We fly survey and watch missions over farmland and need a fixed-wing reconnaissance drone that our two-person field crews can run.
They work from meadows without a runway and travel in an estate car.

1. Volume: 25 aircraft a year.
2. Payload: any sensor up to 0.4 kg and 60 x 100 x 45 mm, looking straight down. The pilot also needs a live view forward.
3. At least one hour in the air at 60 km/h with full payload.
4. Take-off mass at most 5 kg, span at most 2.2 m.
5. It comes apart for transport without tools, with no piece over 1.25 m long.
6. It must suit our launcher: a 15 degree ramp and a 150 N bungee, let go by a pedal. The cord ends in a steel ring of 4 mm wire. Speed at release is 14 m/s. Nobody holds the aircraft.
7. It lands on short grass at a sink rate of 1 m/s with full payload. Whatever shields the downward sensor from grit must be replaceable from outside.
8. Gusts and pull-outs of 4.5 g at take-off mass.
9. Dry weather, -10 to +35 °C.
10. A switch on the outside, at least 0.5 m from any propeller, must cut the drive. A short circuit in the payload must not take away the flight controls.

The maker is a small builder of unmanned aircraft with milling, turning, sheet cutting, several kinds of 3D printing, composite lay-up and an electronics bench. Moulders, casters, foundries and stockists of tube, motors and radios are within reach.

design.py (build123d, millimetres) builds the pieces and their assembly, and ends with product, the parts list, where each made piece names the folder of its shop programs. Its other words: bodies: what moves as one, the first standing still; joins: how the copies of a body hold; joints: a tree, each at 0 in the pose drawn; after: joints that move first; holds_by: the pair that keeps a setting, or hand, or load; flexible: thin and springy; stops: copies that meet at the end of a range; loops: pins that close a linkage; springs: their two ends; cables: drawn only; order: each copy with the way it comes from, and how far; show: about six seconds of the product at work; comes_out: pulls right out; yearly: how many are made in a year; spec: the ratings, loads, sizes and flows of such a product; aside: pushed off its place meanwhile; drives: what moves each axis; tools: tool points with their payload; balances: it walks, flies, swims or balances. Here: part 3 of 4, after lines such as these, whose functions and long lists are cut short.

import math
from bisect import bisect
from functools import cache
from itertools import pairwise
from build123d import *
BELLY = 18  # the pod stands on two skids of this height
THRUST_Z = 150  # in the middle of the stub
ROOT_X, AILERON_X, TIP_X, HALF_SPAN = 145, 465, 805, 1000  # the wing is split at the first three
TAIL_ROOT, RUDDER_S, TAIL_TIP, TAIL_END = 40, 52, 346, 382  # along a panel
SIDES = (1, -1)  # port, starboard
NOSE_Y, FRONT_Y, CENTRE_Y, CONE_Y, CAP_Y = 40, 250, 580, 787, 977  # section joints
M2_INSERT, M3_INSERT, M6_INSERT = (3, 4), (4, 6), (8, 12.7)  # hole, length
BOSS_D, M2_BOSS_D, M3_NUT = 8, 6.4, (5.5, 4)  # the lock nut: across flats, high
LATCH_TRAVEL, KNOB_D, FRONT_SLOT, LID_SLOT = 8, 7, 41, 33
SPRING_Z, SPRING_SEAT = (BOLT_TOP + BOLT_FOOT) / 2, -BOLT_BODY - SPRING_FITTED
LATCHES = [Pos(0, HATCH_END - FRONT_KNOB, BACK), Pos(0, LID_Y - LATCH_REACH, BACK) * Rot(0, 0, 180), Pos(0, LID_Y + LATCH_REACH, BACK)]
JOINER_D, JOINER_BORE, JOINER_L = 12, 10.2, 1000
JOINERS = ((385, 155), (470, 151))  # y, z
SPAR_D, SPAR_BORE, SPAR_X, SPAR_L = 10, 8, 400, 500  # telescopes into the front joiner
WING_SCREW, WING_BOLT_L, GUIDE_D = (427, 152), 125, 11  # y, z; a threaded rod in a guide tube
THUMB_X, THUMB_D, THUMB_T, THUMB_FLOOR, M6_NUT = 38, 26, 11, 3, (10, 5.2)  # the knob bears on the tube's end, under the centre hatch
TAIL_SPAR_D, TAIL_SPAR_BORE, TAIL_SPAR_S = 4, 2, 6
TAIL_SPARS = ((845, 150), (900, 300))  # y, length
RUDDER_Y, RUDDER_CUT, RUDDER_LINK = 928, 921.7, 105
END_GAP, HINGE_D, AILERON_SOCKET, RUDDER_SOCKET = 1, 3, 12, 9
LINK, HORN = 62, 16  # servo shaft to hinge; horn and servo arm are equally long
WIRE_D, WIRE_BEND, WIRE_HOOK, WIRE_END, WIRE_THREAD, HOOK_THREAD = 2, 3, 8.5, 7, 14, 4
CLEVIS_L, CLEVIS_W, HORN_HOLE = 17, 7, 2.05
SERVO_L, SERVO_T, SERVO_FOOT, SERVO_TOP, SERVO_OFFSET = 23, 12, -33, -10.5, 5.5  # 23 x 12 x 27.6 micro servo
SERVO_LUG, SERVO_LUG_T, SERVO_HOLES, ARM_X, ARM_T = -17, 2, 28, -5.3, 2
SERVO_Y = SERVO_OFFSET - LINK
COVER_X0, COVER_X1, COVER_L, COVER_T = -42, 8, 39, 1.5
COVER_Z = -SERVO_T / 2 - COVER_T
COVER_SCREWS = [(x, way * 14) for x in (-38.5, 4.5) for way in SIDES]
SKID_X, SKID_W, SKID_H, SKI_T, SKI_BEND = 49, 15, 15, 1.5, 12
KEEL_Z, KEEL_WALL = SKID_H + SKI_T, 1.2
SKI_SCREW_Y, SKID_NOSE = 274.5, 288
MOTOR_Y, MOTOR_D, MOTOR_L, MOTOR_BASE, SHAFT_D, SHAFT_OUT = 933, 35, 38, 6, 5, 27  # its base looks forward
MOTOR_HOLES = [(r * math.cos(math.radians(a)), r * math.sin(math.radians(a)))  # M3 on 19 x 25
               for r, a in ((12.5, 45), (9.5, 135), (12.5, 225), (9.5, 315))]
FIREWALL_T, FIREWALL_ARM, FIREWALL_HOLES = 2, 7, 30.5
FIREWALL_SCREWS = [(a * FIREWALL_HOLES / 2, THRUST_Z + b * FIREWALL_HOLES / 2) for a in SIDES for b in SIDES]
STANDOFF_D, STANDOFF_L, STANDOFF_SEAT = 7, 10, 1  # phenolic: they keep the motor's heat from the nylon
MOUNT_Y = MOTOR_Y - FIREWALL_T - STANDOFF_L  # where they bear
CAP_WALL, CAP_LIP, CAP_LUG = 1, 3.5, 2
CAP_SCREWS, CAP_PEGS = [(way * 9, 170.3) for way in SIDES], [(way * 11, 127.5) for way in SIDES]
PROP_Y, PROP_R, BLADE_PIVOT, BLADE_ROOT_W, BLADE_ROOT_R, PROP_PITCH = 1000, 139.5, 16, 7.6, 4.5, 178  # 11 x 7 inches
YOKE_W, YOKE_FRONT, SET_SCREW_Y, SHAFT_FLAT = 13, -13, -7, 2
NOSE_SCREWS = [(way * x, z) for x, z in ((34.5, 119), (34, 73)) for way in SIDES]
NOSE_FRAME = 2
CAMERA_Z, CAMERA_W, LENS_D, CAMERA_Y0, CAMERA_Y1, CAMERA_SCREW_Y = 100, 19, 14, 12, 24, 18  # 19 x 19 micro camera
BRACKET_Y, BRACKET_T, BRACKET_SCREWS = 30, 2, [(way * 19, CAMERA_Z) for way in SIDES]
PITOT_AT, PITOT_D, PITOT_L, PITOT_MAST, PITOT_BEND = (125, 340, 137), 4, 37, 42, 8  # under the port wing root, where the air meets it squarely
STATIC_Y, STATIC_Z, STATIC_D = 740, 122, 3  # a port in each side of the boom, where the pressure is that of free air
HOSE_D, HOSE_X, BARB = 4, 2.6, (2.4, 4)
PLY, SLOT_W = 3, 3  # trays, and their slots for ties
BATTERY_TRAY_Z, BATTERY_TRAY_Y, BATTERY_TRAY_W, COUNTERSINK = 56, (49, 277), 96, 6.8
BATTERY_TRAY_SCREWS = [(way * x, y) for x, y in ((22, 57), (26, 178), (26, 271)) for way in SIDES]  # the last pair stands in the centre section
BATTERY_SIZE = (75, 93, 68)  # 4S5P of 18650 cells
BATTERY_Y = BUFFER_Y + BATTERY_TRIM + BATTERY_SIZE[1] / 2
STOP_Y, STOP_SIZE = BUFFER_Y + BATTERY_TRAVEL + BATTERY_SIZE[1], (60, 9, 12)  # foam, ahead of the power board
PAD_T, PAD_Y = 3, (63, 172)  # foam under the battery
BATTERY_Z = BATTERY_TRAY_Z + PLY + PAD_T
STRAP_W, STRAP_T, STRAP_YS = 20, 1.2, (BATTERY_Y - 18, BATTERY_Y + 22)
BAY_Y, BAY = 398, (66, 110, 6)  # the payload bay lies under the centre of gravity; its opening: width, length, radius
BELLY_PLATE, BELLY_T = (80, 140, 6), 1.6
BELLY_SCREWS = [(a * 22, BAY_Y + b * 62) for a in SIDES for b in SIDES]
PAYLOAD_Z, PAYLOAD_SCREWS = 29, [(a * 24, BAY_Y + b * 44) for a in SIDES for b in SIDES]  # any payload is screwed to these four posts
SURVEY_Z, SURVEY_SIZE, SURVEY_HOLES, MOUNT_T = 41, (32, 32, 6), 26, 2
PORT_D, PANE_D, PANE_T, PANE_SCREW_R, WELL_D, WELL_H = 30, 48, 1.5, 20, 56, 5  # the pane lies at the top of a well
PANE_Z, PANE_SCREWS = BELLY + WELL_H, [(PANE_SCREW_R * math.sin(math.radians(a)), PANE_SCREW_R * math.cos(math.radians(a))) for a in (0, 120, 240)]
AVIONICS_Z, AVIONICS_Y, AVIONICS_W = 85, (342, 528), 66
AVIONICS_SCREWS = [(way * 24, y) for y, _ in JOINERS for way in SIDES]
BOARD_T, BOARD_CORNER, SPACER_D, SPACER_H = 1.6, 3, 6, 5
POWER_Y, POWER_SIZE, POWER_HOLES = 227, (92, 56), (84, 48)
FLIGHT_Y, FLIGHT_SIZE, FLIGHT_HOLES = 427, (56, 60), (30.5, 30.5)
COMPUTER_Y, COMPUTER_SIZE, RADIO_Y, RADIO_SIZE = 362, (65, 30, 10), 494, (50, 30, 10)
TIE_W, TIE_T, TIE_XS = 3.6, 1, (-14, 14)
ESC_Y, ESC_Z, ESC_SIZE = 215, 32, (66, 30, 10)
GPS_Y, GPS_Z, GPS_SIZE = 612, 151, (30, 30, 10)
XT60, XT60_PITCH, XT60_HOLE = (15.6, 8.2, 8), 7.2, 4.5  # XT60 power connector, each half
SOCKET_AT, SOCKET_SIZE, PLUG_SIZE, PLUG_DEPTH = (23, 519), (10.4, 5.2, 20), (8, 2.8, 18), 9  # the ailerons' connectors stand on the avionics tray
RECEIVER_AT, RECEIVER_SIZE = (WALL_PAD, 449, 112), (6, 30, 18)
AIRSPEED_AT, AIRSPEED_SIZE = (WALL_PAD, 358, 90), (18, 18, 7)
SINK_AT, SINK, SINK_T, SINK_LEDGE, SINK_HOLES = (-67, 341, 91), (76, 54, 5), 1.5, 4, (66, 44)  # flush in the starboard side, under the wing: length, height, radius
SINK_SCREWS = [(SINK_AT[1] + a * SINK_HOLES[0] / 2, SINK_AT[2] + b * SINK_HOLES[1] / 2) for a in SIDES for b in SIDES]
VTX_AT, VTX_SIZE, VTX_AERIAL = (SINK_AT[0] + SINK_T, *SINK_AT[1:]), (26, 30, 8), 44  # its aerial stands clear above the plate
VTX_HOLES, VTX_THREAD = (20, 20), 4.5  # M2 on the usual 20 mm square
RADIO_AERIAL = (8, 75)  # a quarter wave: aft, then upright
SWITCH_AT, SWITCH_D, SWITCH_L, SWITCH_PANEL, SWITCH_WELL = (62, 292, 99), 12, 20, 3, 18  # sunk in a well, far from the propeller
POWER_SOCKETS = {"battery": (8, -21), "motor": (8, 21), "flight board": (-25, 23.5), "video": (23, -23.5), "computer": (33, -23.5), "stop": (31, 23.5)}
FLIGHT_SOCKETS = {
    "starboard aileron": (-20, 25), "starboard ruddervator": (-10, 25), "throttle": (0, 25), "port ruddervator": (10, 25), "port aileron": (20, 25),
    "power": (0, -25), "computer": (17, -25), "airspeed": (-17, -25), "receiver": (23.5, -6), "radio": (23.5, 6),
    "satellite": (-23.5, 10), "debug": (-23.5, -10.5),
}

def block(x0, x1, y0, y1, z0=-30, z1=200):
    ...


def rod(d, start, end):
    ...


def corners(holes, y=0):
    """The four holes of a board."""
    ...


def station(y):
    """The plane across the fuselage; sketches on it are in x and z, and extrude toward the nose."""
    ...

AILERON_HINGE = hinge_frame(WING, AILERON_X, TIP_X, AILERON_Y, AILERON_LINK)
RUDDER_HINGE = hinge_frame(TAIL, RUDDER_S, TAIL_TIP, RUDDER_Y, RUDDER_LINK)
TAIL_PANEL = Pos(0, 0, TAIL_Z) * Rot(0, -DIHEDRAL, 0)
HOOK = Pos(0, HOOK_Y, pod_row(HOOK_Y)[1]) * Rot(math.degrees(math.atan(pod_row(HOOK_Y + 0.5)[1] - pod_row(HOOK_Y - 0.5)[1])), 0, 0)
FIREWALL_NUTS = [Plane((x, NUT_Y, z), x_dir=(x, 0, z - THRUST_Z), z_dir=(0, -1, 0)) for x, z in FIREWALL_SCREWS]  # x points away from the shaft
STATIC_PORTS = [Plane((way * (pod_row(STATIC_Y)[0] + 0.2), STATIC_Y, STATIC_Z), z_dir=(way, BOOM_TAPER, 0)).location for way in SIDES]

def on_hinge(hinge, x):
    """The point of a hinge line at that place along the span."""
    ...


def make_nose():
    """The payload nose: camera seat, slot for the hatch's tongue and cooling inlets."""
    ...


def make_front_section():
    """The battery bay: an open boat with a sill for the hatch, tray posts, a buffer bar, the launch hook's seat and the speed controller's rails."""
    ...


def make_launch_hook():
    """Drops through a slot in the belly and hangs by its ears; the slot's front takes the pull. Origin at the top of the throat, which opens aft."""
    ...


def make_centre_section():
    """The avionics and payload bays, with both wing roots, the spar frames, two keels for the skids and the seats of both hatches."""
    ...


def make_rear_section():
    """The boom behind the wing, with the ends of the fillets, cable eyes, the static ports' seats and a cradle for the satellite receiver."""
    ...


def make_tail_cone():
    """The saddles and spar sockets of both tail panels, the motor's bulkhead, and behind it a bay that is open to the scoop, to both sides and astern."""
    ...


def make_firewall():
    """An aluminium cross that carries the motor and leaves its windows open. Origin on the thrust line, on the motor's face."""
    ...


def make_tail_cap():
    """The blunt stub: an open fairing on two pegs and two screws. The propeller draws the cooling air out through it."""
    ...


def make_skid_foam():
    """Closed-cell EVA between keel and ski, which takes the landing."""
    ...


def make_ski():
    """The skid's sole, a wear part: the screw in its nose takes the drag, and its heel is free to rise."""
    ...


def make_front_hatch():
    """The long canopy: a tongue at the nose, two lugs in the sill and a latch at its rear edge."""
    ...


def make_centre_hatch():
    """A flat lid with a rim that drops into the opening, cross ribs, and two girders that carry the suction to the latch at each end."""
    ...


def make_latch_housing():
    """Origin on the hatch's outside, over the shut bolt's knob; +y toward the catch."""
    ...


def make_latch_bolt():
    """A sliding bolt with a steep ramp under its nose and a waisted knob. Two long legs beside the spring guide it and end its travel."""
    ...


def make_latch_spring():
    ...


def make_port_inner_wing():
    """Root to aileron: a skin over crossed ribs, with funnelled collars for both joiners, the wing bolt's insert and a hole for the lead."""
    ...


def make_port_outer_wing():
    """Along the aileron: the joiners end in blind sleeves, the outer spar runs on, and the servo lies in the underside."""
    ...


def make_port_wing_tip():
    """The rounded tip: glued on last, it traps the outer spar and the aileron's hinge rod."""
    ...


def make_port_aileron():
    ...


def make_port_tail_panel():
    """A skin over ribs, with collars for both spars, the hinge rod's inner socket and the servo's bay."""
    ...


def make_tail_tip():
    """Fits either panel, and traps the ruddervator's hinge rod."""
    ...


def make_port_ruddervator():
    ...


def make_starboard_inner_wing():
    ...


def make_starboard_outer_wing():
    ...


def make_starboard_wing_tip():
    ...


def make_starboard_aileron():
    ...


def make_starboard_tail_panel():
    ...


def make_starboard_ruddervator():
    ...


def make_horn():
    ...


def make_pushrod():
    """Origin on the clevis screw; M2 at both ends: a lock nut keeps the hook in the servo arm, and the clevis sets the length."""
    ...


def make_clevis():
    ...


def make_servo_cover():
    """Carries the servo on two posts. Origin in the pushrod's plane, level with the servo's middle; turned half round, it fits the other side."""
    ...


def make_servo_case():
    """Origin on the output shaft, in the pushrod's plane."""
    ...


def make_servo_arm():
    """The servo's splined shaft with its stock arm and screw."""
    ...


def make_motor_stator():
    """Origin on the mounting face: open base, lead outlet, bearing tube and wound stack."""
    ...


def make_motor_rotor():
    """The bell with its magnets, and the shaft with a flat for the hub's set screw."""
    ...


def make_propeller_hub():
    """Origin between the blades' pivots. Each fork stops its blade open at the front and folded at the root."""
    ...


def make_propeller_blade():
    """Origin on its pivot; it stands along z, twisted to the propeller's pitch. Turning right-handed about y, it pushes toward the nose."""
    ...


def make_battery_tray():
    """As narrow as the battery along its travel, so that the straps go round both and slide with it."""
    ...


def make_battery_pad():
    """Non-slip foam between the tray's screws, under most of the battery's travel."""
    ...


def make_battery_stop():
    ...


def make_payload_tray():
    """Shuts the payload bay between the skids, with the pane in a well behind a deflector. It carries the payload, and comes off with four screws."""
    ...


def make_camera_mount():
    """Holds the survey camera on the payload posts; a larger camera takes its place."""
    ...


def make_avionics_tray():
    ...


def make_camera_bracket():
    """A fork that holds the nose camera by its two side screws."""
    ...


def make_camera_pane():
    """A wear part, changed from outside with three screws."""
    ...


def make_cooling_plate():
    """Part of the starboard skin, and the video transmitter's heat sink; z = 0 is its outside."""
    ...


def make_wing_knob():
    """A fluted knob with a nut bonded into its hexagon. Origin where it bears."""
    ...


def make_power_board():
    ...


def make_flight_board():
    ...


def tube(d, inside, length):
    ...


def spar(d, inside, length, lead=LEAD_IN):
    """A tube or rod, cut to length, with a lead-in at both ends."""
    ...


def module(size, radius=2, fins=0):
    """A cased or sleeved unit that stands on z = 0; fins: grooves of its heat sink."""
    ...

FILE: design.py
@cache
def make_battery():
    """Twenty upright cells in a shrink sleeve."""
    w, l, h = BATTERY_SIZE
    with BuildPart() as battery:
        Box(w, l, h, align=(Align.CENTER, Align.CENTER, Align.MIN))
        fillet(battery.edges().filter_by(Axis.Z), 9)
        fillet(battery.edges().group_by(Axis.Z)[-1], 2)
    return battery.part


@cache
def band(width, thick, across, high):
    """A strap or tie drawn tight round a unit and the tray under it; z = 0 is the tray's underside."""
    with BuildPart() as loop:
        with BuildSketch(Plane.XZ):
            with Locations((0, high / 2)):
                RectangleRounded(across + 2 * thick, high + 2 * thick, thick)
                Rectangle(across, high, mode=Mode.SUBTRACT)
        extrude(amount=width / 2, both=True)
    return loop.part


@cache
def make_satellite_receiver():
    w, l, h = GPS_SIZE
    with BuildPart() as receiver:
        add(module((w, l, h - 4)))
        add(module((w - 5, l - 5, h), 1.5))  # ceramic patch aerial
    return receiver.part


@cache
def make_nose_camera():
    with BuildPart() as camera:
        with BuildSketch(station(CAMERA_Y1)):
            RectangleRounded(CAMERA_W, CAMERA_W, 2)
        extrude(amount=CAMERA_Y1 - CAMERA_Y0)
        add(rod(LENS_D, (0, 1, 0), (0, CAMERA_Y0, 0)))
        add([rod(LENS_D - 3, (0, 0, 0), (0, 1.6, 0)), *(rod(2, (way * 5, CAMERA_SCREW_Y, 0), (way * CAMERA_W, CAMERA_SCREW_Y, 0)) for way in SIDES)], mode=Mode.SUBTRACT)
    return camera.part


@cache
def make_survey_camera():
    """A board camera that looks straight down; z = 0 is its mounting face."""
    w, l, h = SURVEY_SIZE
    with BuildPart() as camera:
        with BuildSketch():
            RectangleRounded(w, l, 2)
            with GridLocations(SURVEY_HOLES, SURVEY_HOLES, 2, 2):
                Circle(1.1, mode=Mode.SUBTRACT)
        extrude(amount=BOARD_T)
        add([block(-9, 9, -12, 12, 0, h), block(-8, 8, -8, 8, -5, 0), rod(LENS_D, (0, 0, 0), (0, 0, -14))])
    return camera.part


@cache
def make_airspeed_sensor():
    """Taped to the port wall at x = 0, with its two hose barbs upward."""
    w, l, h = AIRSPEED_SIZE
    with BuildPart() as sensor:
        add(block(-h, 0, -w / 2, w / 2, -l / 2, l / 2))
        add([rod(BARB[0], (1.5 - h, way * HOSE_X, l / 2), (1.5 - h, way * HOSE_X, l / 2 + BARB[1])) for way in SIDES])
    return sensor.part


@cache
def make_pitot():
    """An L-shaped probe for total pressure. Origin on its collar, where the mast enters the wing."""
    with BuildPart() as pitot:
        with BuildLine() as path:
            FilletPolyline((0, 0, 4), (0, 0, -PITOT_MAST), (0, -PITOT_L, -PITOT_MAST), radius=PITOT_BEND)
        with BuildSketch(Plane.XY.offset(4)):
            Circle(PITOT_D / 2)
        sweep(path=path.line)
        fillet(pitot.faces().sort_by(Axis.Y)[0].edges(), 1)
        add([rod(PITOT_D + 4, (0, 0, -1.5), (0, 0, 0)), rod(BARB[0], (0, 0, 4), (0, 0, 4 + BARB[1]))])
        add(rod(1.4, (0, -PITOT_L, -PITOT_MAST), (0, -PITOT_BEND - 1, -PITOT_MAST)), mode=Mode.SUBTRACT)
    return pitot.part


@cache
def make_static_port():
    """A flat button with a hose barb behind it; z = 0 is its seat."""
    with BuildPart() as port:
        add([rod(BOSS_D - 1, (0, 0, 0), (0, 0, 0.4)), rod(STATIC_D, (0, 0, -3), (0, 0, 0)), rod(BARB[0], (0, 0, -3 - BARB[1]), (0, 0, -3))])
        add(rod(1, (0, 0, -10), (0, 0, 1)), mode=Mode.SUBTRACT)
    return port.part


@cache
def make_wing_connector(plug):
    """Half of an aileron's shrouded connector; z = 0 is the tray, on which the socket's flange lies. A cut corner keys the plug."""
    (w, t, h), (pw, pt, ph) = SOCKET_SIZE, PLUG_SIZE
    top = h - PLY - 1
    keyed = lambda a, b: [(-a, -b), (a, -b), (a, b - 1), (a - 1, b), (-a, b)]
    with BuildPart() as half:
        if not plug:
            add([block(-w / 2, w / 2, -t / 2, t / 2, top - h, top), block(-w / 2 - 1, w / 2 + 1, -t / 2 - 1, t / 2 + 1, 0, 1.2)])
        with BuildSketch(Plane.XY.offset(top - PLUG_DEPTH)):
            Polygon(*keyed(pw / 2 + 0.02 * plug, pt / 2 + 0.02 * plug), align=None)
        extrude(amount=ph, mode=Mode.ADD if plug else Mode.SUBTRACT)
    return half.part


@cache
def make_xt60(plug):
    """The socket stands on the power board; the plug's keyed nose goes down into it."""
    w, t, h = XT60
    keyed = lambda less: [(w / 2 - less, t / 2 - less), (3 - w / 2, t / 2 - less), (less - w / 2, 1.2), (less - w / 2, -1.2), (3 - w / 2, less - t / 2), (w / 2 - less, less - t / 2)]
    with BuildPart() as half:
        with BuildSketch():
            Polygon(*keyed(0), align=None)
        extrude(amount=h)
        with BuildSketch(Plane.XY.offset(0 if plug else h)):
            Polygon(*keyed(0.88 if plug else 0.9), align=None)
        extrude(amount=-6.5, mode=Mode.ADD if plug else Mode.SUBTRACT)
        if not plug:
            add([rod(XT60_HOLE - 0.3, (way * XT60_PITCH / 2, 0, 0), (way * XT60_PITCH / 2, 0, -BOARD_T - 1)) for way in SIDES])
    return half.part


@cache
def with_aerial(size, fins, *corners_of_whip):
    """A radio unit with its whip aerial, straight or with an elbow."""
    with BuildPart() as unit:
        add(module(size, 2, fins))
        with BuildLine() as path:
            FilletPolyline(*corners_of_whip, radius=4) if len(corners_of_whip) > 2 else Line(*corners_of_whip)
        with BuildSketch(Plane(path.line @ 0, z_dir=path.line % 0)):
            Circle(2.5)
        sweep(path=path.line)
    return unit.part

@cache
def make_video_transmitter():
    """z = 0 is the flat back of its case, which lies on the cooling plate with thermal paste; the aerial points along x."""
    w, _, h = VTX_SIZE
    with BuildPart() as transmitter:
        add(with_aerial(VTX_SIZE, 6, (w / 2 - 2, 0, h - 3), (w / 2 + VTX_AERIAL, 0, h - 3)))
        add([rod(2, (x, y, 0), (x, y, VTX_THREAD)) for x, y in corners(VTX_HOLES)], mode=Mode.SUBTRACT)
    return transmitter.part


@cache
def make_arming_switch():
    """A flat latching push button with a lit ring; z = 0 is the panel's face."""
    with BuildPart() as switch:
        add(rod(SWITCH_D + 2, (0, 0, 0), (0, 0, 1.5)))
        chamfer(switch.edges().sort_by(Axis.Z)[-1], 0.8)
        add([rod(SWITCH_D, (0, 0, -10), (0, 0, 0)), rod(SWITCH_D - 1.5, (0, 0, 4 - SWITCH_L), (0, 0, -10)), block(-3, 3, -0.4, 0.4, -SWITCH_L, 4 - SWITCH_L)])
        add(tube(SWITCH_D - 3, SWITCH_D - 3.6, 1).moved(Pos(0, 0, 1)), mode=Mode.SUBTRACT)
    return switch.part


@cache
def screw(d, length, head_d, head_h, drive):
    """Origin under the head, shank along -z; drive: "socket", "button", "cross" or "hexagon"."""
    with BuildPart() as piece:
        with BuildSketch():
            RegularPolygon(head_d / 2, 6, major_radius=False) if drive == "hexagon" else Circle(head_d / 2)
        extrude(amount=head_h)
        if drive != "hexagon":
            fillet(piece.edges().sort_by(Axis.Z)[-1], 0.25 if drive == "socket" else head_h * 0.6)
            with BuildSketch(Plane.XY.offset(head_h)):
                if drive == "cross":
                    Rectangle(d, 0.5)
                    Rectangle(0.5, d)
                else:
                    RegularPolygon(d * (0.42 if drive == "socket" else 0.33), 6, major_radius=False)
            extrude(amount=-head_h * 0.55, mode=Mode.SUBTRACT)
        add(rod(d, (0, 0, 0), (0, 0, -length)))
    return piece.part


@cache
def make_countersunk_screw():
    with BuildPart() as piece:
        Cone(1.5, 3.36, 1.86, align=(Align.CENTER, Align.CENTER, Align.MAX))
        add(rod(3, (0, 0, -1), (0, 0, -8)))
        with BuildSketch():
            RegularPolygon(1, 6, major_radius=False)
        extrude(amount=-1.2, mode=Mode.SUBTRACT)
    return piece.part


@cache
def insert(d, size):
    """A heat-set insert, from z = 0 down."""
    with BuildPart() as piece:
        with BuildSketch():
            Circle(size[0] / 2)
            Circle(d / 2, mode=Mode.SUBTRACT)
        extrude(amount=-size[1])
    return piece.part


@cache
def nut(d, across, height, crown=0):
    """A hexagon nut; crown: the height of a lock nut's nylon ring."""
    with BuildPart() as piece:
        with BuildSketch():
            RegularPolygon(across / 2, 6, major_radius=False)
            Circle(d / 2, mode=Mode.SUBTRACT)
        extrude(amount=height)
        if crown:
            add(tube(across - 0.5, d, height + crown))
    return piece.part


@cache
def make_set_screw():
    with BuildPart() as piece:
        add(rod(3, (0, 0, 0), (0, 0, -4)))
        with BuildSketch():
            RegularPolygon(0.75, 6, major_radius=False)
        extrude(amount=-1.5, mode=Mode.SUBTRACT)
    return piece.part


# ---- Places
def aim(at, way):
    """A place at that point with z along way: a screw's head looks that way."""
    return Plane(Vector(at), z_dir=Vector(way)).location


def opposite(place, flip="y"):
    """The same place on the starboard side, for a piece that is symmetric across its own axis `flip`."""
    plane = Plane(place)
    origin, x, z = (Vector(-v.X, v.Y, v.Z) for v in (plane.origin, plane.x_dir, plane.z_dir))
    return Plane(origin, x_dir=-x if flip == "x" else x, z_dir=-z if flip == "z" else z).location


def pair(place, flip="y"):
    return [place, opposite(place, flip)]


def four(local, flip="y"):
    """A place in each linkage: port and starboard aileron, port and starboard ruddervator."""
    return pair(AILERON_HINGE * local, flip) + pair(TAIL_PANEL * RUDDER_HINGE * local, flip)


def each_linkage(places):
    """Several places in each linkage, listed linkage by linkage."""
    return [place for same in zip(*(four(local) for local in places)) for place in same]


UP, DOWN, AFT, FORWARD, PORT, STARBOARD = (0, 0, 1), (0, 0, -1), (0, 1, 0), (0, -1, 0), (1, 0, 0), (-1, 0, 0)
STARBOARD_PANEL = opposite(TAIL_PANEL, "x")
MOTOR, PROPELLER = Pos(0, MOTOR_Y, THRUST_Z), Pos(0, PROP_Y, THRUST_Z)
BLADES = [PROPELLER * Rot(0, turn, 0) * Pos(0, 0, BLADE_PIVOT) for turn in (0, 180)]
KNOBS = pair(aim((THUMB_X, *WING_SCREW), STARBOARD))
WING_PLUGS = [Pos(way * SOCKET_AT[0], SOCKET_AT[1], AVIONICS_Z + PLY) for way in SIDES]
POWER_Z, FLIGHT_Z = BATTERY_TRAY_Z + PLY + SPACER_H, AVIONICS_Z + PLY + SPACER_H
BOARD_HOLES = [(x, y, z) for holes, at, z in ((POWER_HOLES, POWER_Y, POWER_Z), (FLIGHT_HOLES, FLIGHT_Y, FLIGHT_Z)) for x, y in corners(holes, at)]
SURVEY_SCREWS = corners((SURVEY_HOLES, SURVEY_HOLES), BAY_Y)


def on_power(name):
    x, y = POWER_SOCKETS[name]
    return Vector(x, POWER_Y + y, POWER_Z + BOARD_T)


def on_flight(name):
    x, y = FLIGHT_SOCKETS[name]
    return Vector(x, FLIGHT_Y + y, FLIGHT_Z + BOARD_T)


if __name__ == "__main__":
    m3_socket, m2_short, m2_insert, m3_insert = screw(3, 8, 5.5, 3, "socket"), screw(2, 5, 4, 1.6, "cross"), insert(2, M2_INSERT), insert(3, M3_INSERT)
    m3_button = screw(3, 8, 5.7, 1.65, "button")
    m2_lock_nut, m3_lock_nut = nut(2, 4, 1.6, 0.6), nut(3, 5.5, 2.4, 1.6)
    tie = band(TIE_W, TIE_T, RADIO_SIZE[1], RADIO_SIZE[2] + PLY)
    whip_y = RADIO_SIZE[1] / 2 + RADIO_AERIAL[0]
    aileron_rod = spar(HINGE_D, 0, TIP_X - AILERON_X + 2 * AILERON_SOCKET - 1)
    rudder_rod = spar(HINGE_D, 0, TAIL_TIP - RUDDER_S + 2 * RUDDER_SOCKET - 1)
    assembly = Compound(children=[
        Location() * make_nose(),  # Nose-1
        Location() * make_front_section(),  # Front section-1
        Location() * make_centre_section(),  # Centre section-1
        Location() * make_rear_section(),  # Rear section-1
        Location() * make_tail_cone(),  # Tail cone-1
        MOTOR * make_firewall(),  # Firewall-1
        Location() * make_tail_cap(),  # Tail cap-1
        Location() * make_front_hatch(),  # Front hatch-1
        Location() * make_centre_hatch(),  # Centre hatch-1
        *[place * make_latch_housing() for place in LATCHES],  # Latch housing
        *[place * make_latch_bolt() for place in LATCHES],  # Latch bolt
        *[place * aim((0, SPRING_SEAT, SPRING_Z), AFT) * make_latch_spring() for place in LATCHES],  # Latch spring
        Location() * make_port_inner_wing(),  # Port inner wing-1
        Location() * make_port_outer_wing(),  # Port outer wing-1
        Location() * make_port_wing_tip(),  # Port wing tip-1
        Location() * make_port_aileron(),  # Port aileron-1
        Location() * make_starboard_inner_wing(),  # Starboard inner wing-1
        Location() * make_starboard_outer_wing(),  # Starboard outer wing-1
        Location() * make_starboard_wing_tip(),  # Starboard wing tip-1
        Location() * make_starboard_aileron(),  # Starboard aileron-1
        TAIL_PANEL * make_port_tail_panel(),  # Port tail panel-1
        TAIL_PANEL * make_port_ruddervator(),  # Port ruddervator-1
        STARBOARD_PANEL * make_starboard_tail_panel(),  # Starboard tail panel-1
        STARBOARD_PANEL * make_starboard_ruddervator(),  # Starboard ruddervator-1
        *[place * make_tail_tip() for place in pair(TAIL_PANEL, "z")],  # Tail tip
        *[aim((-JOINER_L / 2, *at), PORT) * spar(JOINER_D, JOINER_BORE, JOINER_L) for at in JOINERS],  # Wing joiner
        *[place * spar(SPAR_D, SPAR_BORE, SPAR_L, 0.7) for place in pair(aim((SPAR_X, *JOINERS[0]), PORT))],  # Outer spar
        *[place * spar(TAIL_SPAR_D, TAIL_SPAR_BORE, TAIL_SPARS[0][1]) for place in pair(TAIL_PANEL * aim((TAIL_SPAR_S, TAIL_SPARS[0][0], 0), PORT))],  # Front tail spar
        *[place * spar(TAIL_SPAR_D, TAIL_SPAR_BORE, TAIL_SPARS[1][1]) for place in pair(TAIL_PANEL * aim((TAIL_SPAR_S, TAIL_SPARS[1][0], 0), PORT))],  # Rear tail spar
        *[place * aileron_rod for place in pair(aim(on_hinge(AILERON_HINGE, AILERON_X - AILERON_SOCKET + 0.5), Plane(AILERON_HINGE).x_dir))],  # Aileron hinge rod
        *[place * rudder_rod for place in pair(TAIL_PANEL * aim((RUDDER_S - RUDDER_SOCKET + 0.5, RUDDER_Y, 0), PORT))],  # Tail hinge rod
        *[place * make_wing_knob() for place in KNOBS],  # Wing knob
        *[place * Pos(0, 0, THUMB_FLOOR) * nut(6, *M6_NUT) for place in KNOBS],  # Knob nut
        *[place * Pos(0, 0, THUMB_FLOOR + M6_NUT[1] - WING_BOLT_L) * spar(6, 0, WING_BOLT_L, 0.6) for place in KNOBS],  # Wing bolt
        *[place * insert(6, M6_INSERT) for place in pair(aim((ROOT_X, *WING_SCREW), STARBOARD))],  # Wing insert
        *[place * make_wing_connector(True) for place in WING_PLUGS],  # Wing plug
        *[place * make_wing_connector(False) for place in WING_PLUGS],  # Wing socket
        *[place * make_servo_case() for place in four(Pos(0, -LINK, 0), "z")],  # Servo case
        *[place * make_servo_arm() for place in four(Pos(0, -LINK, 0))],  # Servo arm
        *[place * make_servo_cover() for place in four(Pos(0, SERVO_Y, 0))],  # Servo cover
        *[place * screw(2.2, 6.5, 4.2, 1.8, "cross") for place in each_linkage(aim((SERVO_LUG + SERVO_LUG_T, SERVO_Y + way * SERVO_HOLES / 2, 0), PORT) for way in SIDES)],  # Servo screw
        *[place * m2_short for place in each_linkage(aim((x, SERVO_Y + y, COVER_Z), DOWN) for x, y in COVER_SCREWS)],  # Cover screw
        *[place * m2_insert for place in each_linkage(aim((x, SERVO_Y + y, COVER_Z + COVER_T), DOWN) for x, y in COVER_SCREWS)],  # Cover insert
        *[place * make_horn() for place in four(Location(), "x")],  # Horn
        *[place * make_pushrod() for place in four(Pos(0, 0, -HORN), "z")],  # Pushrod
        *[place * make_clevis() for place in four(Pos(0, 0, -HORN), "x")],  # Clevis
        *[place * screw(2, 10, 4, 1.6, "cross") for place in four(aim((CLEVIS_W / 2, 0, -HORN), PORT))],  # Clevis screw
        *[place * m2_lock_nut for place in four(aim((-CLEVIS_W / 2, 0, -HORN), STARBOARD))],  # Clevis lock nut
        *[place * nut(WIRE_D, 4, 1.6) for place in four(aim((0, -CLEVIS_L, -HORN), FORWARD))],  # Clevis nut
        *[place * m2_lock_nut for place in four(aim((ARM_X - 0.2, -LINK, -HORN), STARBOARD))],  # Hook nut
        MOTOR * make_motor_stator(),  # Motor stator-1
        MOTOR * make_motor_rotor(),  # Motor rotor-1
        *[aim((x, MOTOR_Y - FIREWALL_T, THRUST_Z + z), FORWARD) * screw(3, 6, 5.5, 3, "socket") for x, z in MOTOR_HOLES],  # Motor screw
        *[aim((x, MOTOR_Y, z), AFT) * screw(3, 20, 5.5, 3, "socket") for x, z in FIREWALL_SCREWS],  # Firewall screw
        *[aim((x, MOUNT_Y, z), AFT) * tube(STANDOFF_D, 3.2, STANDOFF_L) for x, z in FIREWALL_SCREWS],  # Firewall standoff
        *[plane.location * m3_lock_nut for plane in FIREWALL_NUTS],  # Firewall nut
        *[aim((x, CAP_Y + CAP_LUG, z), AFT) * m2_short for x, z in CAP_SCREWS],  # Cap screw
        *[aim((x, CAP_Y, z), AFT) * m2_insert for x, z in CAP_SCREWS],  # Cap insert
        PROPELLER * make_propeller_hub(),  # Propeller hub-1
        PROPELLER * aim((SHAFT_FLAT + 4, SET_SCREW_Y, 0), PORT) * make_set_screw(),  # Set screw-1
        *[place * make_propeller_blade() for place in BLADES],  # Propeller blade
        *[place * aim((YOKE_W / 2, 0, 0), PORT) * screw(3, 18, 5.5, 3, "socket") for place in BLADES],  # Blade screw
        *[place * aim((-YOKE_W / 2, 0, 0), STARBOARD) * m3_lock_nut for place in BLADES],  # Blade nut
        *[aim((x, NOSE_Y + NOSE_FRAME, z), AFT) * m3_socket for x, z in NOSE_SCREWS],  # Nose screw
        *[aim((x, NOSE_Y, z), AFT) * m3_insert for x, z in NOSE_SCREWS],  # Nose insert
        Location() * make_camera_bracket(),  # Camera bracket-1
        Pos(0, 0, CAMERA_Z) * make_nose_camera(),  # Nose camera-1
        *[place * m2_short for place in pair(aim((CAMERA_W / 2 + BRACKET_T, CAMERA_SCREW_Y, CAMERA_Z), PORT))],  # Camera screw
        *[aim((x, BRACKET_Y, z), AFT) * m2_short for x, z in BRACKET_SCREWS],  # Bracket screw
        *[aim((x, BRACKET_Y - BRACKET_T, z), AFT) * m2_insert for x, z in BRACKET_SCREWS],  # Bracket insert
        Plane(VTX_AT, x_dir=UP, z_dir=PORT).location * make_video_transmitter(),  # Video transmitter-1
        Plane(SINK_AT, x_dir=AFT, z_dir=PORT).location * make_cooling_plate(),  # Cooling plate-1
        *[aim(Vector(SINK_AT) + (0, y, z), STARBOARD) * m2_short for y, z in corners(VTX_HOLES)],  # Transmitter screw
        *[aim((SINK_AT[0], *at), STARBOARD) * m2_short for at in SINK_SCREWS],  # Plate screw
        *[aim((VTX_AT[0], *at), STARBOARD) * m2_insert for at in SINK_SCREWS],  # Plate insert
        HOOK * make_launch_hook(),  # Launch hook-1
        *[Pos(way * SKID_X, 0, 0) * make_skid_foam() for way in SIDES],  # Skid foam
        *[Pos(way * SKID_X, 0, 0) * make_ski() for way in SIDES],  # Ski
        *[aim((way * SKID_X, SKI_SCREW_Y, KEEL_Z - SKI_T), DOWN) * m3_button for way in SIDES],  # Ski screw
        *[aim((way * SKID_X, SKI_SCREW_Y, KEEL_Z), DOWN) * m3_insert for way in SIDES],  # Ski insert
        Pos(PITOT_AT) * make_pitot(),  # Pitot tube-1
        *[place * make_static_port() for place in STATIC_PORTS],  # Static port
        Location() * make_payload_tray(),  # Payload tray-1
        *[aim((x, y, BELLY), DOWN) * m3_button for x, y in BELLY_SCREWS],  # Belly screw
        *[aim((x, y, BELLY + BELLY_T), DOWN) * m3_insert for x, y in BELLY_SCREWS],  # Belly insert
        Location() * make_camera_mount(),  # Camera mount-1
        *[Pos(x, y, PAYLOAD_Z + MOUNT_T) * m3_button for x, y in PAYLOAD_SCREWS],  # Payload screw
        *[Pos(x, y, PAYLOAD_Z) * m3_insert for x, y in PAYLOAD_SCREWS],  # Payload insert
        Pos(0, BAY_Y, SURVEY_Z) * make_survey_camera(),  # Survey camera-1
        Pos(0, BAY_Y, PANE_Z) * make_camera_pane(),  # Camera pane-1
        *[aim((x, BAY_Y + y, PANE_Z), DOWN) * m2_short for x, y in PANE_SCREWS],  # Pane screw
        *[aim((x, BAY_Y + y, PANE_Z + PANE_T), DOWN) * m2_insert for x, y in PANE_SCREWS],  # Pane insert
        *[Pos(x, y, SURVEY_Z + BOARD_T) * m2_short for x, y in SURVEY_SCREWS],  # Survey screw
        *[Pos(x, y, SURVEY_Z) * m2_insert for x, y in SURVEY_SCREWS],  # Survey insert
        Pos(0, 0, BATTERY_TRAY_Z) * make_battery_tray(),  # Battery tray-1
        *[Pos(x, y, BATTERY_TRAY_Z + PLY) * make_countersunk_screw() for x, y in BATTERY_TRAY_SCREWS],  # Battery tray screw
        *[Pos(x, y, BATTERY_TRAY_Z) * m3_insert for x, y in BATTERY_TRAY_SCREWS],  # Battery tray insert
        Pos(0, 0, BATTERY_Z - PAD_T) * make_battery_pad(),  # Battery pad-1
        Pos(0, STOP_Y, BATTERY_Z - PAD_T) * make_battery_stop(),  # Battery stop-1
        Pos(0, BATTERY_Y, BATTERY_Z) * make_battery(),  # Battery-1
        *[Pos(0, y, BATTERY_TRAY_Z) * band(STRAP_W, STRAP_T, BATTERY_SIZE[0], BATTERY_SIZE[2] + PLY + PAD_T) for y in STRAP_YS],  # Battery strap
        Pos(AIRSPEED_AT) * make_airspeed_sensor(),  # Airspeed sensor-1
        Pos(0, POWER_Y, POWER_Z) * make_power_board(),  # Power board-1
        *[Pos(on_power(name)) * make_xt60(False) for name in ("battery", "motor")],  # Power socket
        *[Pos(on_power(name) + (0, 0, XT60[2])) * make_xt60(True) for name in ("battery", "motor")],  # Power plug
        Pos(0, 0, AVIONICS_Z) * make_avionics_tray(),  # Avionics tray-1
        *[Pos(x, y, AVIONICS_Z + PLY) * m3_button for x, y in AVIONICS_SCREWS],  # Avionics screw
        *[Pos(x, y, AVIONICS_Z) * m3_insert for x, y in AVIONICS_SCREWS],  # Avionics insert
        Pos(0, FLIGHT_Y, FLIGHT_Z) * make_flight_board(),  # Flight board-1
        *[Pos(x, y, z - SPACER_H) * tube(SPACER_D, 3.2, SPACER_H) for x, y, z in BOARD_HOLES],  # Spacer
        *[Pos(x, y, z + BOARD_T) * screw(3, 14, 5.7, 1.65, "button") for x, y, z in BOARD_HOLES],  # Board screw
        *[aim((x, y, z - SPACER_H - PLY), DOWN) * m3_lock_nut for x, y, z in BOARD_HOLES],  # Board nut
        Pos(0, COMPUTER_Y, AVIONICS_Z + PLY) * module(COMPUTER_SIZE, 3, 12),  # Mission computer-1
        Pos(0, RADIO_Y, AVIONICS_Z + PLY) * with_aerial(RADIO_SIZE, 0, (0, 10, 5), (0, whip_y, 5), (0, whip_y, 5 + RADIO_AERIAL[1])),  # Telemetry radio-1
        *[Pos(x, y, AVIONICS_Z) * Rot(0, 0, 90) * tie for y in (COMPUTER_Y, RADIO_Y) for x in TIE_XS],  # Cable tie
        Pos(0, ESC_Y, ESC_Z - PLY) * Rot(0, 0, 90) * tie,  # Cable tie-5
        Pos(0, ESC_Y, ESC_Z) * module(ESC_SIZE, 3, 14),  # Speed controller-1
        Pos(0, GPS_Y, GPS_Z) * make_satellite_receiver(),  # Satellite receiver-1
        Pos(Vector(RECEIVER_AT) - (RECEIVER_SIZE[0] / 2, 0, RECEIVER_SIZE[2] / 2)) * module(RECEIVER_SIZE, 1),  # Radio receiver-1
        aim(SWITCH_AT, PORT) * make_arming_switch(),  # Arming switch-1
        aim(Vector(SWITCH_AT) - (SWITCH_PANEL, 0, 0), STARBOARD) * nut(SWITCH_D, 14, 2),  # Switch nut-1
    ])


# ---- The product
GREY, PALE = "#8e909c plastic", "#b2bedb plastic"
SURFACES = ("port aileron", "starboard aileron", "port ruddervator", "starboard ruddervator")
HINGES = [Plane(place) for place in four(Location(), "x")]  # x to port on both sides, so that plus is trailing edge up
OUTBOARD = [Plane(place).x_dir for place in four(Location())]
HATCHES = ("front hatch", "centre hatch", "centre hatch")
LATCH_NAMES = ("front latch", "centre front latch", "centre rear latch")


def printed(finish, *names):
    return {name: {"folder": name.lower().replace(" ", "_"), "material": "PA12", "finish": finish} for name in names}


def both_sides(*parts):
    return [f"{side} {part}" for side in ("Port", "Starboard") for part in parts]


def bought(name, finish, material, grams, **more):
    return {"bought": name, "finish": finish, "material": material, "grams": grams, **more}


def carbon(name, grams):
    return bought(name, "black plastic", "carbon fibre", grams)


def tapped(d, pitch, start, end):
    return {"male": False, "d": d, "pitch": pitch, "from": list(start), "to": list(end)}


def threaded(*sizes):
    return {**tapped(*sizes), "male": True}


def copies(name, count, first=1):
    return [f"{name}-{k}" for k in range(first, first + count)]


def put(what, way=None, travel=30):
    what = [what] if isinstance(what, str) else what
    return {"put": what, "from": list(way), "travel": travel} if way else {"put": what}


def group(name, *listed):
    return {"group": name, "steps": list(listed)}


def lead(d, colour, *turns):
    """A cable on the airframe through these corners, each rounded to four diameters."""
    turns = [Vector(p) for p in turns]
    ways = [(b - a).normalized() for a, b in zip(turns, turns[1:])]
    through = [(turns[0], ways[0])]
    for p, a, b in zip(turns[1:], ways, ways[1:]):
        back = max(4 * d * math.tan(math.radians(a.get_angle(b)) / 2), 2)
        through += [(p - a * back, a), (p + b * back, b)]
    through.append((turns[-1], ways[-1]))
    return {"d": d, "finish": f"{colour} rubber", "through": [["airframe", [round(v, 2) for v in p], [round(v, 3) for v in way]] for p, way in through]}


def cores(d, colours, *turns):
    """A flat lead of several cores side by side."""
    turns = [Vector(p) for p in turns]
    runs = [(b - a).cross(Vector(UP)) for a, b in zip(turns, turns[1:])]
    runs = [run.normalized() if run.length > 0.01 else Vector() for run in runs]
    sideways = [(a + b) / (1 + a.dot(b)) for a, b in zip(runs, runs[1:])]
    sideways = [runs[0] if runs[0].length else sideways[0], *sideways, runs[-1] if runs[-1].length else sideways[-1]]
    return [lead(d, colour, *(p + side * d * (k - (len(colours) - 1) / 2) for p, side in zip(turns, sideways))) for k, colour in enumerate(colours)]


def rise(socket, z):
    """Straight up out of a socket, to that height."""
    return socket, Vector(socket.X, socket.Y, z)


def servo_lead_end(k):
    return [place.position for x in (SERVO_FOOT - 18, SERVO_FOOT) for place in four(Pos(x, SERVO_Y, 0))[k:k + 1]]


def linkage_steps(k):
    """Servo, cover and pushrod are built up on the bench, and go into the bay from below as one."""
    n, out, up = k + 1, OUTBOARD[k], HINGES[k].z_dir
    return [group(f"pushrod {n}", put(f"Pushrod-{n}"), put(f"Clevis nut-{n}", HINGES[k].y_dir), put(f"Clevis-{n}", HINGES[k].y_dir)),
            group(f"servo {n}", put(f"Servo cover-{n}"), put([f"Servo case-{n}", f"Servo arm-{n}"], up), put(copies("Servo screw", 2, 2 * k + 1), out),
                  put(f"@pushrod {n}", out), put(f"Hook nut-{n}", -out)),
            put(copies("Cover insert", 4, 4 * k + 1), -up), put(f"@servo {n}", -up), put(copies("Cover screw", 4, 4 * k + 1), -up),
            put(f"Clevis screw-{n}", out, 12), put(f"Clevis lock nut-{n}", -out, 12)]


def surface_group(k):
    return group(SURFACES[k], put(f"{SURFACES[k].capitalize()}-1"), put(f"Horn-{k + 1}", -HINGES[k].z_dir))


def wing_steps(k, side):
    n, out = k + 1, Vector(SIDES[k], 0, 0)
    return [surface_group(k), group(
        f"{side} wing", put(f"{side} outer wing-1"), put(f"Outer spar-{n}", out, 420), put(f"{side} inner wing-1", -out, 80), put(f"Wing insert-{n}", -out),
        put(f"@{SURFACES[k]}", AFT, 80), put(f"Aileron hinge rod-{n}", OUTBOARD[k], 370), put(f"{side} wing tip-1", out, 110), *linkage_steps(k))]


def tail_steps(k, side):
    n, out = k - 1, OUTBOARD[k]
    return [surface_group(k), group(
        f"{side} tail", put(f"{side} tail panel-1"), put(f"@{SURFACES[k]}", AFT, 70), put(f"Tail hinge rod-{n}", out, 320), put(f"Tail tip-{n}", out), *linkage_steps(k)),
        put([f"Front tail spar-{n}", f"Rear tail spar-{n}"], out, 50), put(f"@{side} tail", out, 280)]


def latch_steps(k):
    n, way = k + 1, Plane(LATCHES[k]).y_dir
    return [group(f"bolt {n}", put(f"Latch bolt-{n}"), put(f"Latch spring-{n}", -way)), group(f"latch {n}", put(f"Latch housing-{n}"), put(f"@bolt {n}", UP))]


def drawn_back(*latches):
    return {f"Latch bolt-{k + 1}": list(Plane(LATCHES[k]).y_dir * -LATCH_TRAVEL) for k in latches}


def board_steps(name, first):
    return [put(copies("Spacer", 4, first), UP), put(name, UP), put(copies("Board screw", 4, first), UP), put(copies("Board nut", 4, first), DOWN)]


def at_hinge(k, y, z):
    return list(HINGES[k].from_local_coords((0, y, z)))


SERVO = "micro servo 23 x 12 x 27.6, metal gears 280:1, potentiometer, 6 V 1 A, 0.41 N m"
OUTRUNNER = "brushless outrunner motor 3538, 900 rpm/V, 14.8 V 45 A 660 W, two ball bearings"
BATTERY_END, ESC_END, ESC_LEADS = BATTERY_Y + BATTERY_SIZE[1] / 2, ESC_SIZE[0] / 2, ESC_Z + ESC_SIZE[2] / 2
COMPUTER_FRONT, DECK = COMPUTER_Y - COMPUTER_SIZE[1] / 2, AVIONICS_Z + PLY
VTX_X, VTX_FRONT = VTX_AT[0] + VTX_SIZE[2] / 2, VTX_AT[1] - VTX_SIZE[1] / 2
SOCKET_FOOT = AVIONICS_Z - 1
PLUG_TOP = SOCKET_FOOT + SOCKET_SIZE[2] - PLUG_DEPTH + PLUG_SIZE[2]
SENSOR_BARBS = [Vector(AIRSPEED_AT) + (1.5 - AIRSPEED_SIZE[2], way * HOSE_X, AIRSPEED_SIZE[1] / 2 + BARB[1]) for way in SIDES]  # static, total
PORT_BARBS = [[(place * Pos(0, 0, -depth)).position for depth in (3 + BARB[1], 30)] for place in STATIC_PORTS]
HOSE_TEE = (20, 660, 115)
SERVO_CORES = ("brown", "red", "orange")
POLES = ((XT60_PITCH / 2, "red"), (-XT60_PITCH / 2, "black"))
AIRFRAME_STEPS = [
    put("Centre section-1"), put(copies("Avionics insert", 4) + copies("Battery tray insert", 2, 5), UP, 130), put(copies("Belly insert", 4) + copies("Ski insert", 2), DOWN),
    put(copies("Plate insert", 4), STARBOARD), put("Cooling plate-1", STARBOARD), put(copies("Plate screw", 4), STARBOARD),
    {"put": ["Video transmitter-1"], "path": [[30, 0, 0], [0, -130, 0]]}, put(copies("Transmitter screw", 4), STARBOARD),
    put("Arming switch-1", PORT), {"put": ["Switch nut-1"], "path": [[-45, 0, 0], [0, -90, 0]]},
    {"put": ["Radio receiver-1", "Airspeed sensor-1"], "path": [[-45, 0, 0], [0, 0, 110]]}, put("Pitot tube-1", DOWN),
    group("rear", put("Rear section-1"), put("Satellite receiver-1", FORWARD, 50), *(put(f"Static port-{k}", Plane(place).z_dir) for k, place in enumerate(STATIC_PORTS, 1))),
    put("@rear", AFT),
    group("cone", put("Tail cone-1"), put(copies("Cap insert", 2), AFT),
          *({"put": [f"Firewall nut-{k}"], "path": [list(plane.x_dir * -14), [0, 80, 0]]} for k, plane in enumerate(FIREWALL_NUTS, 1))),
    put("@cone", AFT),
    group("camera", put("Camera bracket-1"), put("Nose camera-1", FORWARD), put("Camera screw-1", PORT), put("Camera screw-2", STARBOARD)),
    group("nose", put("Nose-1"), put(copies("Nose insert", 4) + copies("Bracket insert", 2), AFT, 50), put("@camera", AFT, 70), put(copies("Bracket screw", 2), AFT, 50)),

    group("front", put("Front section-1"), put("Launch hook-1", Plane(HOOK).z_dir, 130), put(copies("Battery tray insert", 4), UP, 120),
          put("Speed controller-1", UP, 130), {"put": ["Cable tie-5"], "in_place": "tied"},
          put("@nose", FORWARD), put(copies("Nose screw", 4), AFT, 240)),
    put("@front", FORWARD),
    *tail_steps(2, "Port"), *tail_steps(3, "Starboard"),
    # The phase leads hang out of the tail and are plugged to the motor there; drawing them forward takes the plugs through the bulkhead
    group("motor", put("Firewall-1"), put(["Motor stator-1", "Motor rotor-1"], AFT), put(copies("Motor screw", 4), FORWARD)),
    put(copies("Firewall standoff", 4), AFT, 70), put("@motor", AFT, 60), put(copies("Firewall screw", 4), AFT, 80), put("Tail cap-1", AFT), put(copies("Cap screw", 2), AFT),
    # The battery's straps are laid open round the tray before it goes in
    group("power", put("Power board-1"), put(copies("Power socket", 2), UP)),
    group("battery tray", put("Battery tray-1"), put(["Battery pad-1", "Battery stop-1"], UP), *board_steps("@power", 1)),
    put("@battery tray", UP, 140), put(copies("Battery tray screw", 6), UP, 130),
    group("payload", put("Payload tray-1"), put(copies("Payload insert", 4), UP), put(copies("Pane insert", 3), DOWN), put("Camera pane-1", DOWN), put(copies("Pane screw", 3), DOWN),
          put("Camera mount-1", UP), put(copies("Payload screw", 4), UP), put(copies("Survey insert", 4), UP), put("Survey camera-1", UP), put(copies("Survey screw", 4), UP)),
    put("@payload", DOWN, 40), put(copies("Belly screw", 4), DOWN),
    *(step for n in (1, 2) for step in (group(f"skid {n}", put(f"Ski-{n}"), put(f"Skid foam-{n}", UP)), put(f"@skid {n}", DOWN), put(f"Ski screw-{n}", DOWN))),
    group("avionics", put("Avionics tray-1"), *board_steps("Flight board-1", 5), put(["Mission computer-1", "Telemetry radio-1", *copies("Wing socket", 2)], UP),
          {"put": copies("Cable tie", 4), "in_place": "tied"}),
    put("@avionics", UP, 110), put(copies("Avionics screw", 4), UP, 110),
    *(step for n, way in enumerate(SIDES, 1) for step in (
        put(f"Wing bolt-{n}", (way, 0, 0), WING_BOLT_L), group(f"knob {n}", put(f"Wing knob-{n}"), put(f"Knob nut-{n}", (-way, 0, 0))),
        {"put": [f"@knob {n}"], "path": [[-way * THUMB_T, 0, 0], [0, 0, 50]]})),
    *wing_steps(0, "Port"), *wing_steps(1, "Starboard"), put(copies("Wing joiner", 2), PORT, 660),
    # Each wing pushes its bolt back as it comes home; its lead is fed through the duct, and plugged in by hand under the centre hatch
    *({**put(f"@{side} wing", (way, 0, 0), 370), "aside": {f"{part}-{n}": [-way * THUMB_T, 0, 0] for part in ("Wing bolt", "Wing knob", "Knob nut")}}
      for n, (side, way) in enumerate(zip(("Port", "Starboard"), SIDES), 1)),
    put(copies("Wing plug", 2), UP, 90),
    {"put": ["Battery-1"], "path": [[0, 30, 0], [0, 0, 130]]}, {"put": copies("Battery strap", 2), "in_place": "wound"}, put(copies("Power plug", 2), UP, 110),
    group("propeller", put("Propeller hub-1"), put("Propeller blade-1", UP), put("Propeller blade-2", DOWN), put("Blade screw-1", PORT), put("Blade nut-1", STARBOARD),
          put("Blade screw-2", STARBOARD), put("Blade nut-2", PORT)),
    put("@propeller", AFT), put("Set screw-1", PORT),
]

product = {
    "name": "Fixed-wing reconnaissance drone",
    "yearly": 25,
    "pieces": {
        **printed(GREY, "Nose", "Front section", "Centre section", "Rear section", "Tail cone", "Tail cap", "Tail tip", "Servo cover", "Payload tray", "Ski"),
        **printed(GREY, *both_sides("inner wing", "outer wing", "wing tip", "tail panel")),
        **printed(PALE, "Front hatch", "Centre hatch", *both_sides("aileron", "ruddervator")),
        **printed("#d0dcf4 plastic", "Latch bolt"),
        **printed("#566070 plastic", "Latch housing", "Wing knob", "Camera bracket", "Camera mount"),
        "Firewall": {"folder": "firewall", "material": "aluminium 6061-T6", "finish": "aluminium"},
        "Cooling plate": {"folder": "cooling_plate", "material": "aluminium 6061-T6", "finish": "aluminium"},
        "Launch hook": {"folder": "launch_hook", "material": "stainless steel 304", "finish": "stainless steel"},
        "Skid foam": {"folder": "skid_foam", "material": "foam", "finish": "black foam"},
        "Latch spring": {"folder": "latch_spring", "material": "stainless steel 304", "finish": "stainless steel"},
        "Pushrod": {"folder": "pushrod", "material": "stainless steel 304", "finish": "stainless steel", "threads": [
            threaded(WIRE_D, 0.4, (0, -WIRE_END, 0), (0, -WIRE_END - WIRE_THREAD, 0)), threaded(WIRE_D, 0.4, (-WIRE_HOOK, -LINK, 0), (HOOK_THREAD - WIRE_HOOK, -LINK, 0))]},
        "Horn": {"folder": "horn", "material": "ASA", "finish": GREY},
        "Battery tray": {"folder": "battery_tray", "material": "plywood", "finish": "plywood"},
        "Avionics tray": {"folder": "avionics_tray", "material": "plywood", "finish": "plywood"},
        "Battery pad": {"folder": "battery_pad", "material": "foam", "finish": "black foam"},
        "Battery stop": {"folder": "battery_stop", "material": "foam", "finish": "black foam"},
        "Camera pane": {"folder": "camera_pane", "material": "acrylic", "finish": "clear"},  # hard-coated sheet
        "Power board": {"folder": "power_board", "material": "FR4", "finish": "green plastic"},
        "Flight board": {"folder": "flight_board", "material": "FR4", "finish": "blue plastic"},
        "Wing joiner": carbon("telescoping carbon tube 12 x 10.2 x 1000", 49), "Outer spar": carbon("carbon tube 10 x 8 x 500", 22),
        "Front tail spar": carbon("carbon tube 4 x 2 x 150", 2.2), "Rear tail spar": carbon("carbon tube 4 x 2 x 300", 4.4),
        "Aileron hinge rod": carbon("carbon rod 3 x 363", 4), "Tail hinge rod": carbon("carbon rod 3 x 311", 3.4),
        "Servo case": bought(SERVO, "black plastic", "PA6-GF30", 18.3), "Servo arm": bought(SERVO, "white plastic", "PA6", 2),
        "Clevis": bought("nylon fork head M2 with a 2 mm cross hole", "white plastic", "PA6", 0.4, threads=[tapped(WIRE_D, 0.4, (0, -CLEVIS_L, 0), (0, -5.5, 0))]),
        "Motor stator": bought(OUTRUNNER, "copper", "aluminium 6061-T6", 70, threads=[tapped(3, 0.5, (x, 0, z), (x, MOTOR_BASE, z)) for x, z in MOTOR_HOLES]),
        "Motor rotor": bought(OUTRUNNER, "black paint", "steel C45", 50),
        "Propeller hub": bought("folding propeller yoke 32 mm for a 5 mm shaft", "aluminium", "aluminium 6061-T6", 14, threads=[tapped(3, 0.5, (7, SET_SCREW_Y, 0), (2.5, SET_SCREW_Y, 0))]),
        "Propeller blade": bought("folding pusher propeller blade 11 x 7", "#5c606c plastic", "PA6-GF30", 7),
        "Speed controller": bought("brushless speed controller 60 A, 14.8 V, with propeller brake", "#b02820 plastic", "aluminium 6061-T6", 48),
        "Battery": bought("lithium-ion battery pack 4S5P 14.8 V 14 Ah 60 A, with protection board and thermistor", "#2858b0 plastic", "PVC", 980),
        "Battery strap": bought("non-slip hook-and-loop strap 20 x 400, with a buckle to pull through", "black fabric", "fabric", 7),
        "Cable tie": {**bought("cable tie 3.6 x 140", "#e05020 plastic", "PA6", 0.5), "flexible": True},
        # The battery's pair and the motor's are of opposite gender, so they can't be swapped; drawn alike
        "Power socket": bought("XT60 board socket 60 A", "yellow plastic", "PA6", 3.5), "Power plug": bought("XT60 plug 60 A", "yellow plastic", "PA6", 3.5),
        "Wing plug": bought("servo plug, keyed, 3 pins at 2.54, 3 A", "black plastic", "PA6", 0.6),
        "Wing socket": bought("servo socket, keyed and shrouded, with a flange, 3 pins at 2.54, 3 A", "black plastic", "PA6", 0.9),
        "Wing bolt": bought("aluminium threaded rod M6 x 125", "aluminium", "aluminium 7075-T6", 8, threads=[threaded(6, 1, (0, 0, 0), (0, 0, WING_BOLT_L))]),
        "Wing insert": bought("knurled heat-set insert M6 x 12.7 for an 8 mm hole", "brass", "brass C360", 3, threads=[tapped(6, 1, (0, 0, 0), (0, 0, -M6_INSERT[1]))]),
        "Nose camera": bought("micro camera 19 x 19, 5 V 0.6 W", "black plastic", "ABS", 9, threads=[tapped(2, 0.4, (way * CAMERA_W / 2, CAMERA_SCREW_Y, 0), (way * 5, CAMERA_SCREW_Y, 0)) for way in SIDES]),
        "Survey camera": bought("board camera 32 x 32 with M12 lens, 12 megapixels, 3.3 V 1 W", "black plastic", "ABS", 22),
        "Video transmitter": bought("video transmitter 5.8 GHz with aerial and serial power control, 14.8 V 5 W", "aluminium", "aluminium 6061-T6", 18,
                                    threads=[tapped(2, 0.4, (x, y, 0), (x, y, VTX_THREAD)) for x, y in corners(VTX_HOLES)]),
        "Mission computer": bought("single-board computer 65 x 30 in a finned case, 5 V 3 W", "dark grey paint", "aluminium 6061-T6", 26),
        "Telemetry radio": bought("telemetry radio 868 MHz with elbow aerial, 5 V 0.7 W", "light grey plastic", "ABS", 20),
        "Radio receiver": bought("radio control receiver 2.4 GHz, 5 V 0.25 W", "black plastic", "ABS", 5),
        "Satellite receiver": bought("satellite receiver with compass, 5 V 0.25 W", "#c8b8a0 plastic", "ABS", 16),
        "Airspeed sensor": bought("differential pressure sensor, I2C, 5 V 0.02 W", "black plastic", "ABS", 4),
        "Pitot tube": bought("L-shaped pitot tube 4 mm, for mounting under a wing", "aluminium", "aluminium 6061-T6", 3),
        "Static port": bought("flush static port with hose barb", "#8e909c paint", "aluminium 6061-T6", 0.2),
        "Arming switch": bought("latching push button switch 12 mm, flat, two gold-plated poles, with lit ring, 30 V 2 A", "nickel", "brass C360", 6, threads=[threaded(SWITCH_D, 0.75, (0, 0, -10), (0, 0, 0))]),
        "Switch nut": bought("panel nut M12 x 0.75", "nickel", "brass C360", 1, threads=[tapped(SWITCH_D, 0.75, (0, 0, 0), (0, 0, 2))]),
        "Spacer": bought("nylon spacer 6 x 3.2 x 5", "white plastic", "PA6", 0.1),
        "Firewall standoff": bought("phenolic spacer 7 x 3.2 x 10", "#7a4a28 plastic", "phenolic laminate", 0.4),
        "Firewall screw": {"bought": "ISO4762 M3x20", "material": "stainless steel 304", "finish": "stainless steel"},  # conducts a third as well as plain steel
        # The set screw, and the screws that go into the motor, the cameras, the transmitter and the M2 and M3 inserts, take a thread locker that suits plastics
        **{name: {"bought": standard} for standard, names in {
            "ISO4032 M6": ["Knob nut"], "TAPPING 2.2x6.5": ["Servo screw"],
            "ISO7045 M2x5": ["Cover screw", "Camera screw", "Bracket screw", "Survey screw", "Cap screw", "Pane screw", "Plate screw", "Transmitter screw"],
            "INSERT M2x4": ["Cover insert", "Bracket insert", "Survey insert", "Cap insert", "Pane insert", "Plate insert"],
            "ISO4762 M3x6": ["Motor screw"], "ISO4762 M3x8": ["Nose screw"], "INSERT M3x6": ["Nose insert", "Battery tray insert", "Avionics insert", "Belly insert", "Payload insert", "Ski insert"],
            "ISO7045 M2x10": ["Clevis screw"], "ISO10511 M2": ["Clevis lock nut", "Hook nut"], "ISO4032 M2": ["Clevis nut"],
            "ISO4026 M3x4": ["Set screw"], "ISO4762 M3x18": ["Blade screw"], "ISO10511 M3": ["Blade nut", "Board nut", "Firewall nut"], "ISO10642 M3x8": ["Battery tray screw"],
            "ISO7380 M3x8": ["Avionics screw", "Belly screw", "Payload screw", "Ski screw"], "ISO7380 M3x14": ["Board screw"]}.items() for name in names},
    },
    "bodies": {
        "airframe": ["Centre section-1"],
        **{name: [f"{name.capitalize()}-1", f"Horn-{k}"] for k, name in enumerate(SURFACES, 1)},
        **{f"{name} servo": [f"Servo arm-{k}"] for k, name in enumerate(SURFACES, 1)},
        **{f"{name} pushrod": [f"{part}-{k}" for part in ("Pushrod", "Clevis", "Clevis nut", "Clevis screw", "Clevis lock nut", "Hook nut")] for k, name in enumerate(SURFACES, 1)},
        "propeller": ["Motor rotor-1", "Propeller hub-1", "Set screw-1", *copies("Blade screw", 2), *copies("Blade nut", 2)],
        "blade 1": ["Propeller blade-1"], "blade 2": ["Propeller blade-2"],
        "front hatch": ["Front hatch-1", "Latch housing-1", "Latch spring-1"],
        "centre hatch": ["Centre hatch-1", *copies("Latch housing", 2, 2), *copies("Latch spring", 2, 2)],
        **{name: [f"Latch bolt-{k}"] for k, name in enumerate(LATCH_NAMES, 1)},
    },
    "joins": [
        # Nylon faces are abraded and flamed, and bonded with toughened epoxy; the fuselage's laps load it in shear
        # Airspeed sensor and both receivers are stuck on with foam tape, pad and stop are self-adhesive, and the skids' foam takes contact cement
        *([f"{a}-1", f"{b}-1", "glue"] for a, b in (
            ("Front section", "Centre section"), ("Rear section", "Centre section"), ("Tail cone", "Rear section"), ("Launch hook", "Front section"),
            ("Pitot tube", "Centre section"), ("Airspeed sensor", "Centre section"), ("Battery pad", "Battery tray"),
            ("Battery stop", "Battery tray"), ("Satellite receiver", "Rear section"), ("Radio receiver", "Centre section"))),
        *([a, b, "glue"] for n, side in ((1, "Port"), (2, "Starboard")) for a, b in (
            (f"{side} inner wing-1", f"{side} outer wing-1"), (f"{side} wing tip-1", f"{side} outer wing-1"), (f"Outer spar-{n}", f"{side} outer wing-1"),
            (f"Aileron hinge rod-{n}", f"{side} inner wing-1"), (f"Wing socket-{n}", "Avionics tray-1"), (f"Static port-{n}", "Rear section-1"),
            (f"{side} tail panel-1", "Tail cone-1"), (f"Tail tip-{n}", f"{side} tail panel-1"), (f"Tail hinge rod-{n}", f"{side} tail panel-1"),
            *((f"{spar} tail spar-{n}", part) for spar in ("Front", "Rear") for part in ("Tail cone-1", f"{side} tail panel-1")),
            (f"Knob nut-{n}", f"Wing knob-{n}"), (f"Wing bolt-{n}", f"Wing knob-{n}"), (f"Skid foam-{n}", "Centre section-1"), (f"Skid foam-{n}", f"Ski-{n}"))),
        *([f"Latch housing-{k}", f"{hatch.capitalize()}-1", "glue"] for k, hatch in enumerate(HATCHES, 1)),
        *([f"Horn-{k}", f"{name.capitalize()}-1", "glue"] for k, name in enumerate(SURFACES, 1)),
        # The inserts are knurled and melted into their holes with a hot tip, not pressed cold
        *([copy, f"{part}-1", "press"] for part, inserts in {
            "Nose": copies("Nose insert", 4) + copies("Bracket insert", 2), "Front section": copies("Battery tray insert", 4),
            "Centre section": copies("Avionics insert", 4) + copies("Belly insert", 4) + copies("Battery tray insert", 2, 5) + copies("Plate insert", 4) + copies("Ski insert", 2),
            "Payload tray": copies("Payload insert", 4) + copies("Pane insert", 3), "Camera mount": copies("Survey insert", 4), "Tail cone": copies("Cap insert", 2),
            "Port inner wing": ["Wing insert-1"], "Starboard inner wing": ["Wing insert-2"],
            "Port outer wing": copies("Cover insert", 4), "Starboard outer wing": copies("Cover insert", 4, 5),
            "Port tail panel": copies("Cover insert", 4, 9), "Starboard tail panel": copies("Cover insert", 4, 13)}.items() for copy in inserts),
        # The power and wing plugs hold by their sprung contacts and are pulled by hand
        *(join for k in (1, 2) for join in (
            [f"Power socket-{k}", "Power board-1", "solder"], [f"Power plug-{k}", f"Power socket-{k}", "press"], [f"Wing plug-{k}", f"Wing socket-{k}", "press"])),
        *([loop, unit, "tie"] for loops, unit in (  # the ties run through two slots of their tray
            (copies("Battery strap", 2), "Battery-1"), (copies("Cable tie", 2), "Mission computer-1"), (copies("Cable tie", 2, 3), "Telemetry radio-1")) for loop in loops),
        *([strap, "Battery tray-1", "tie"] for strap in copies("Battery strap", 2)), ["Cable tie-5", "Speed controller-1", "tie"], ["Cable tie-5", "Front section-1", "tie"],
    ],
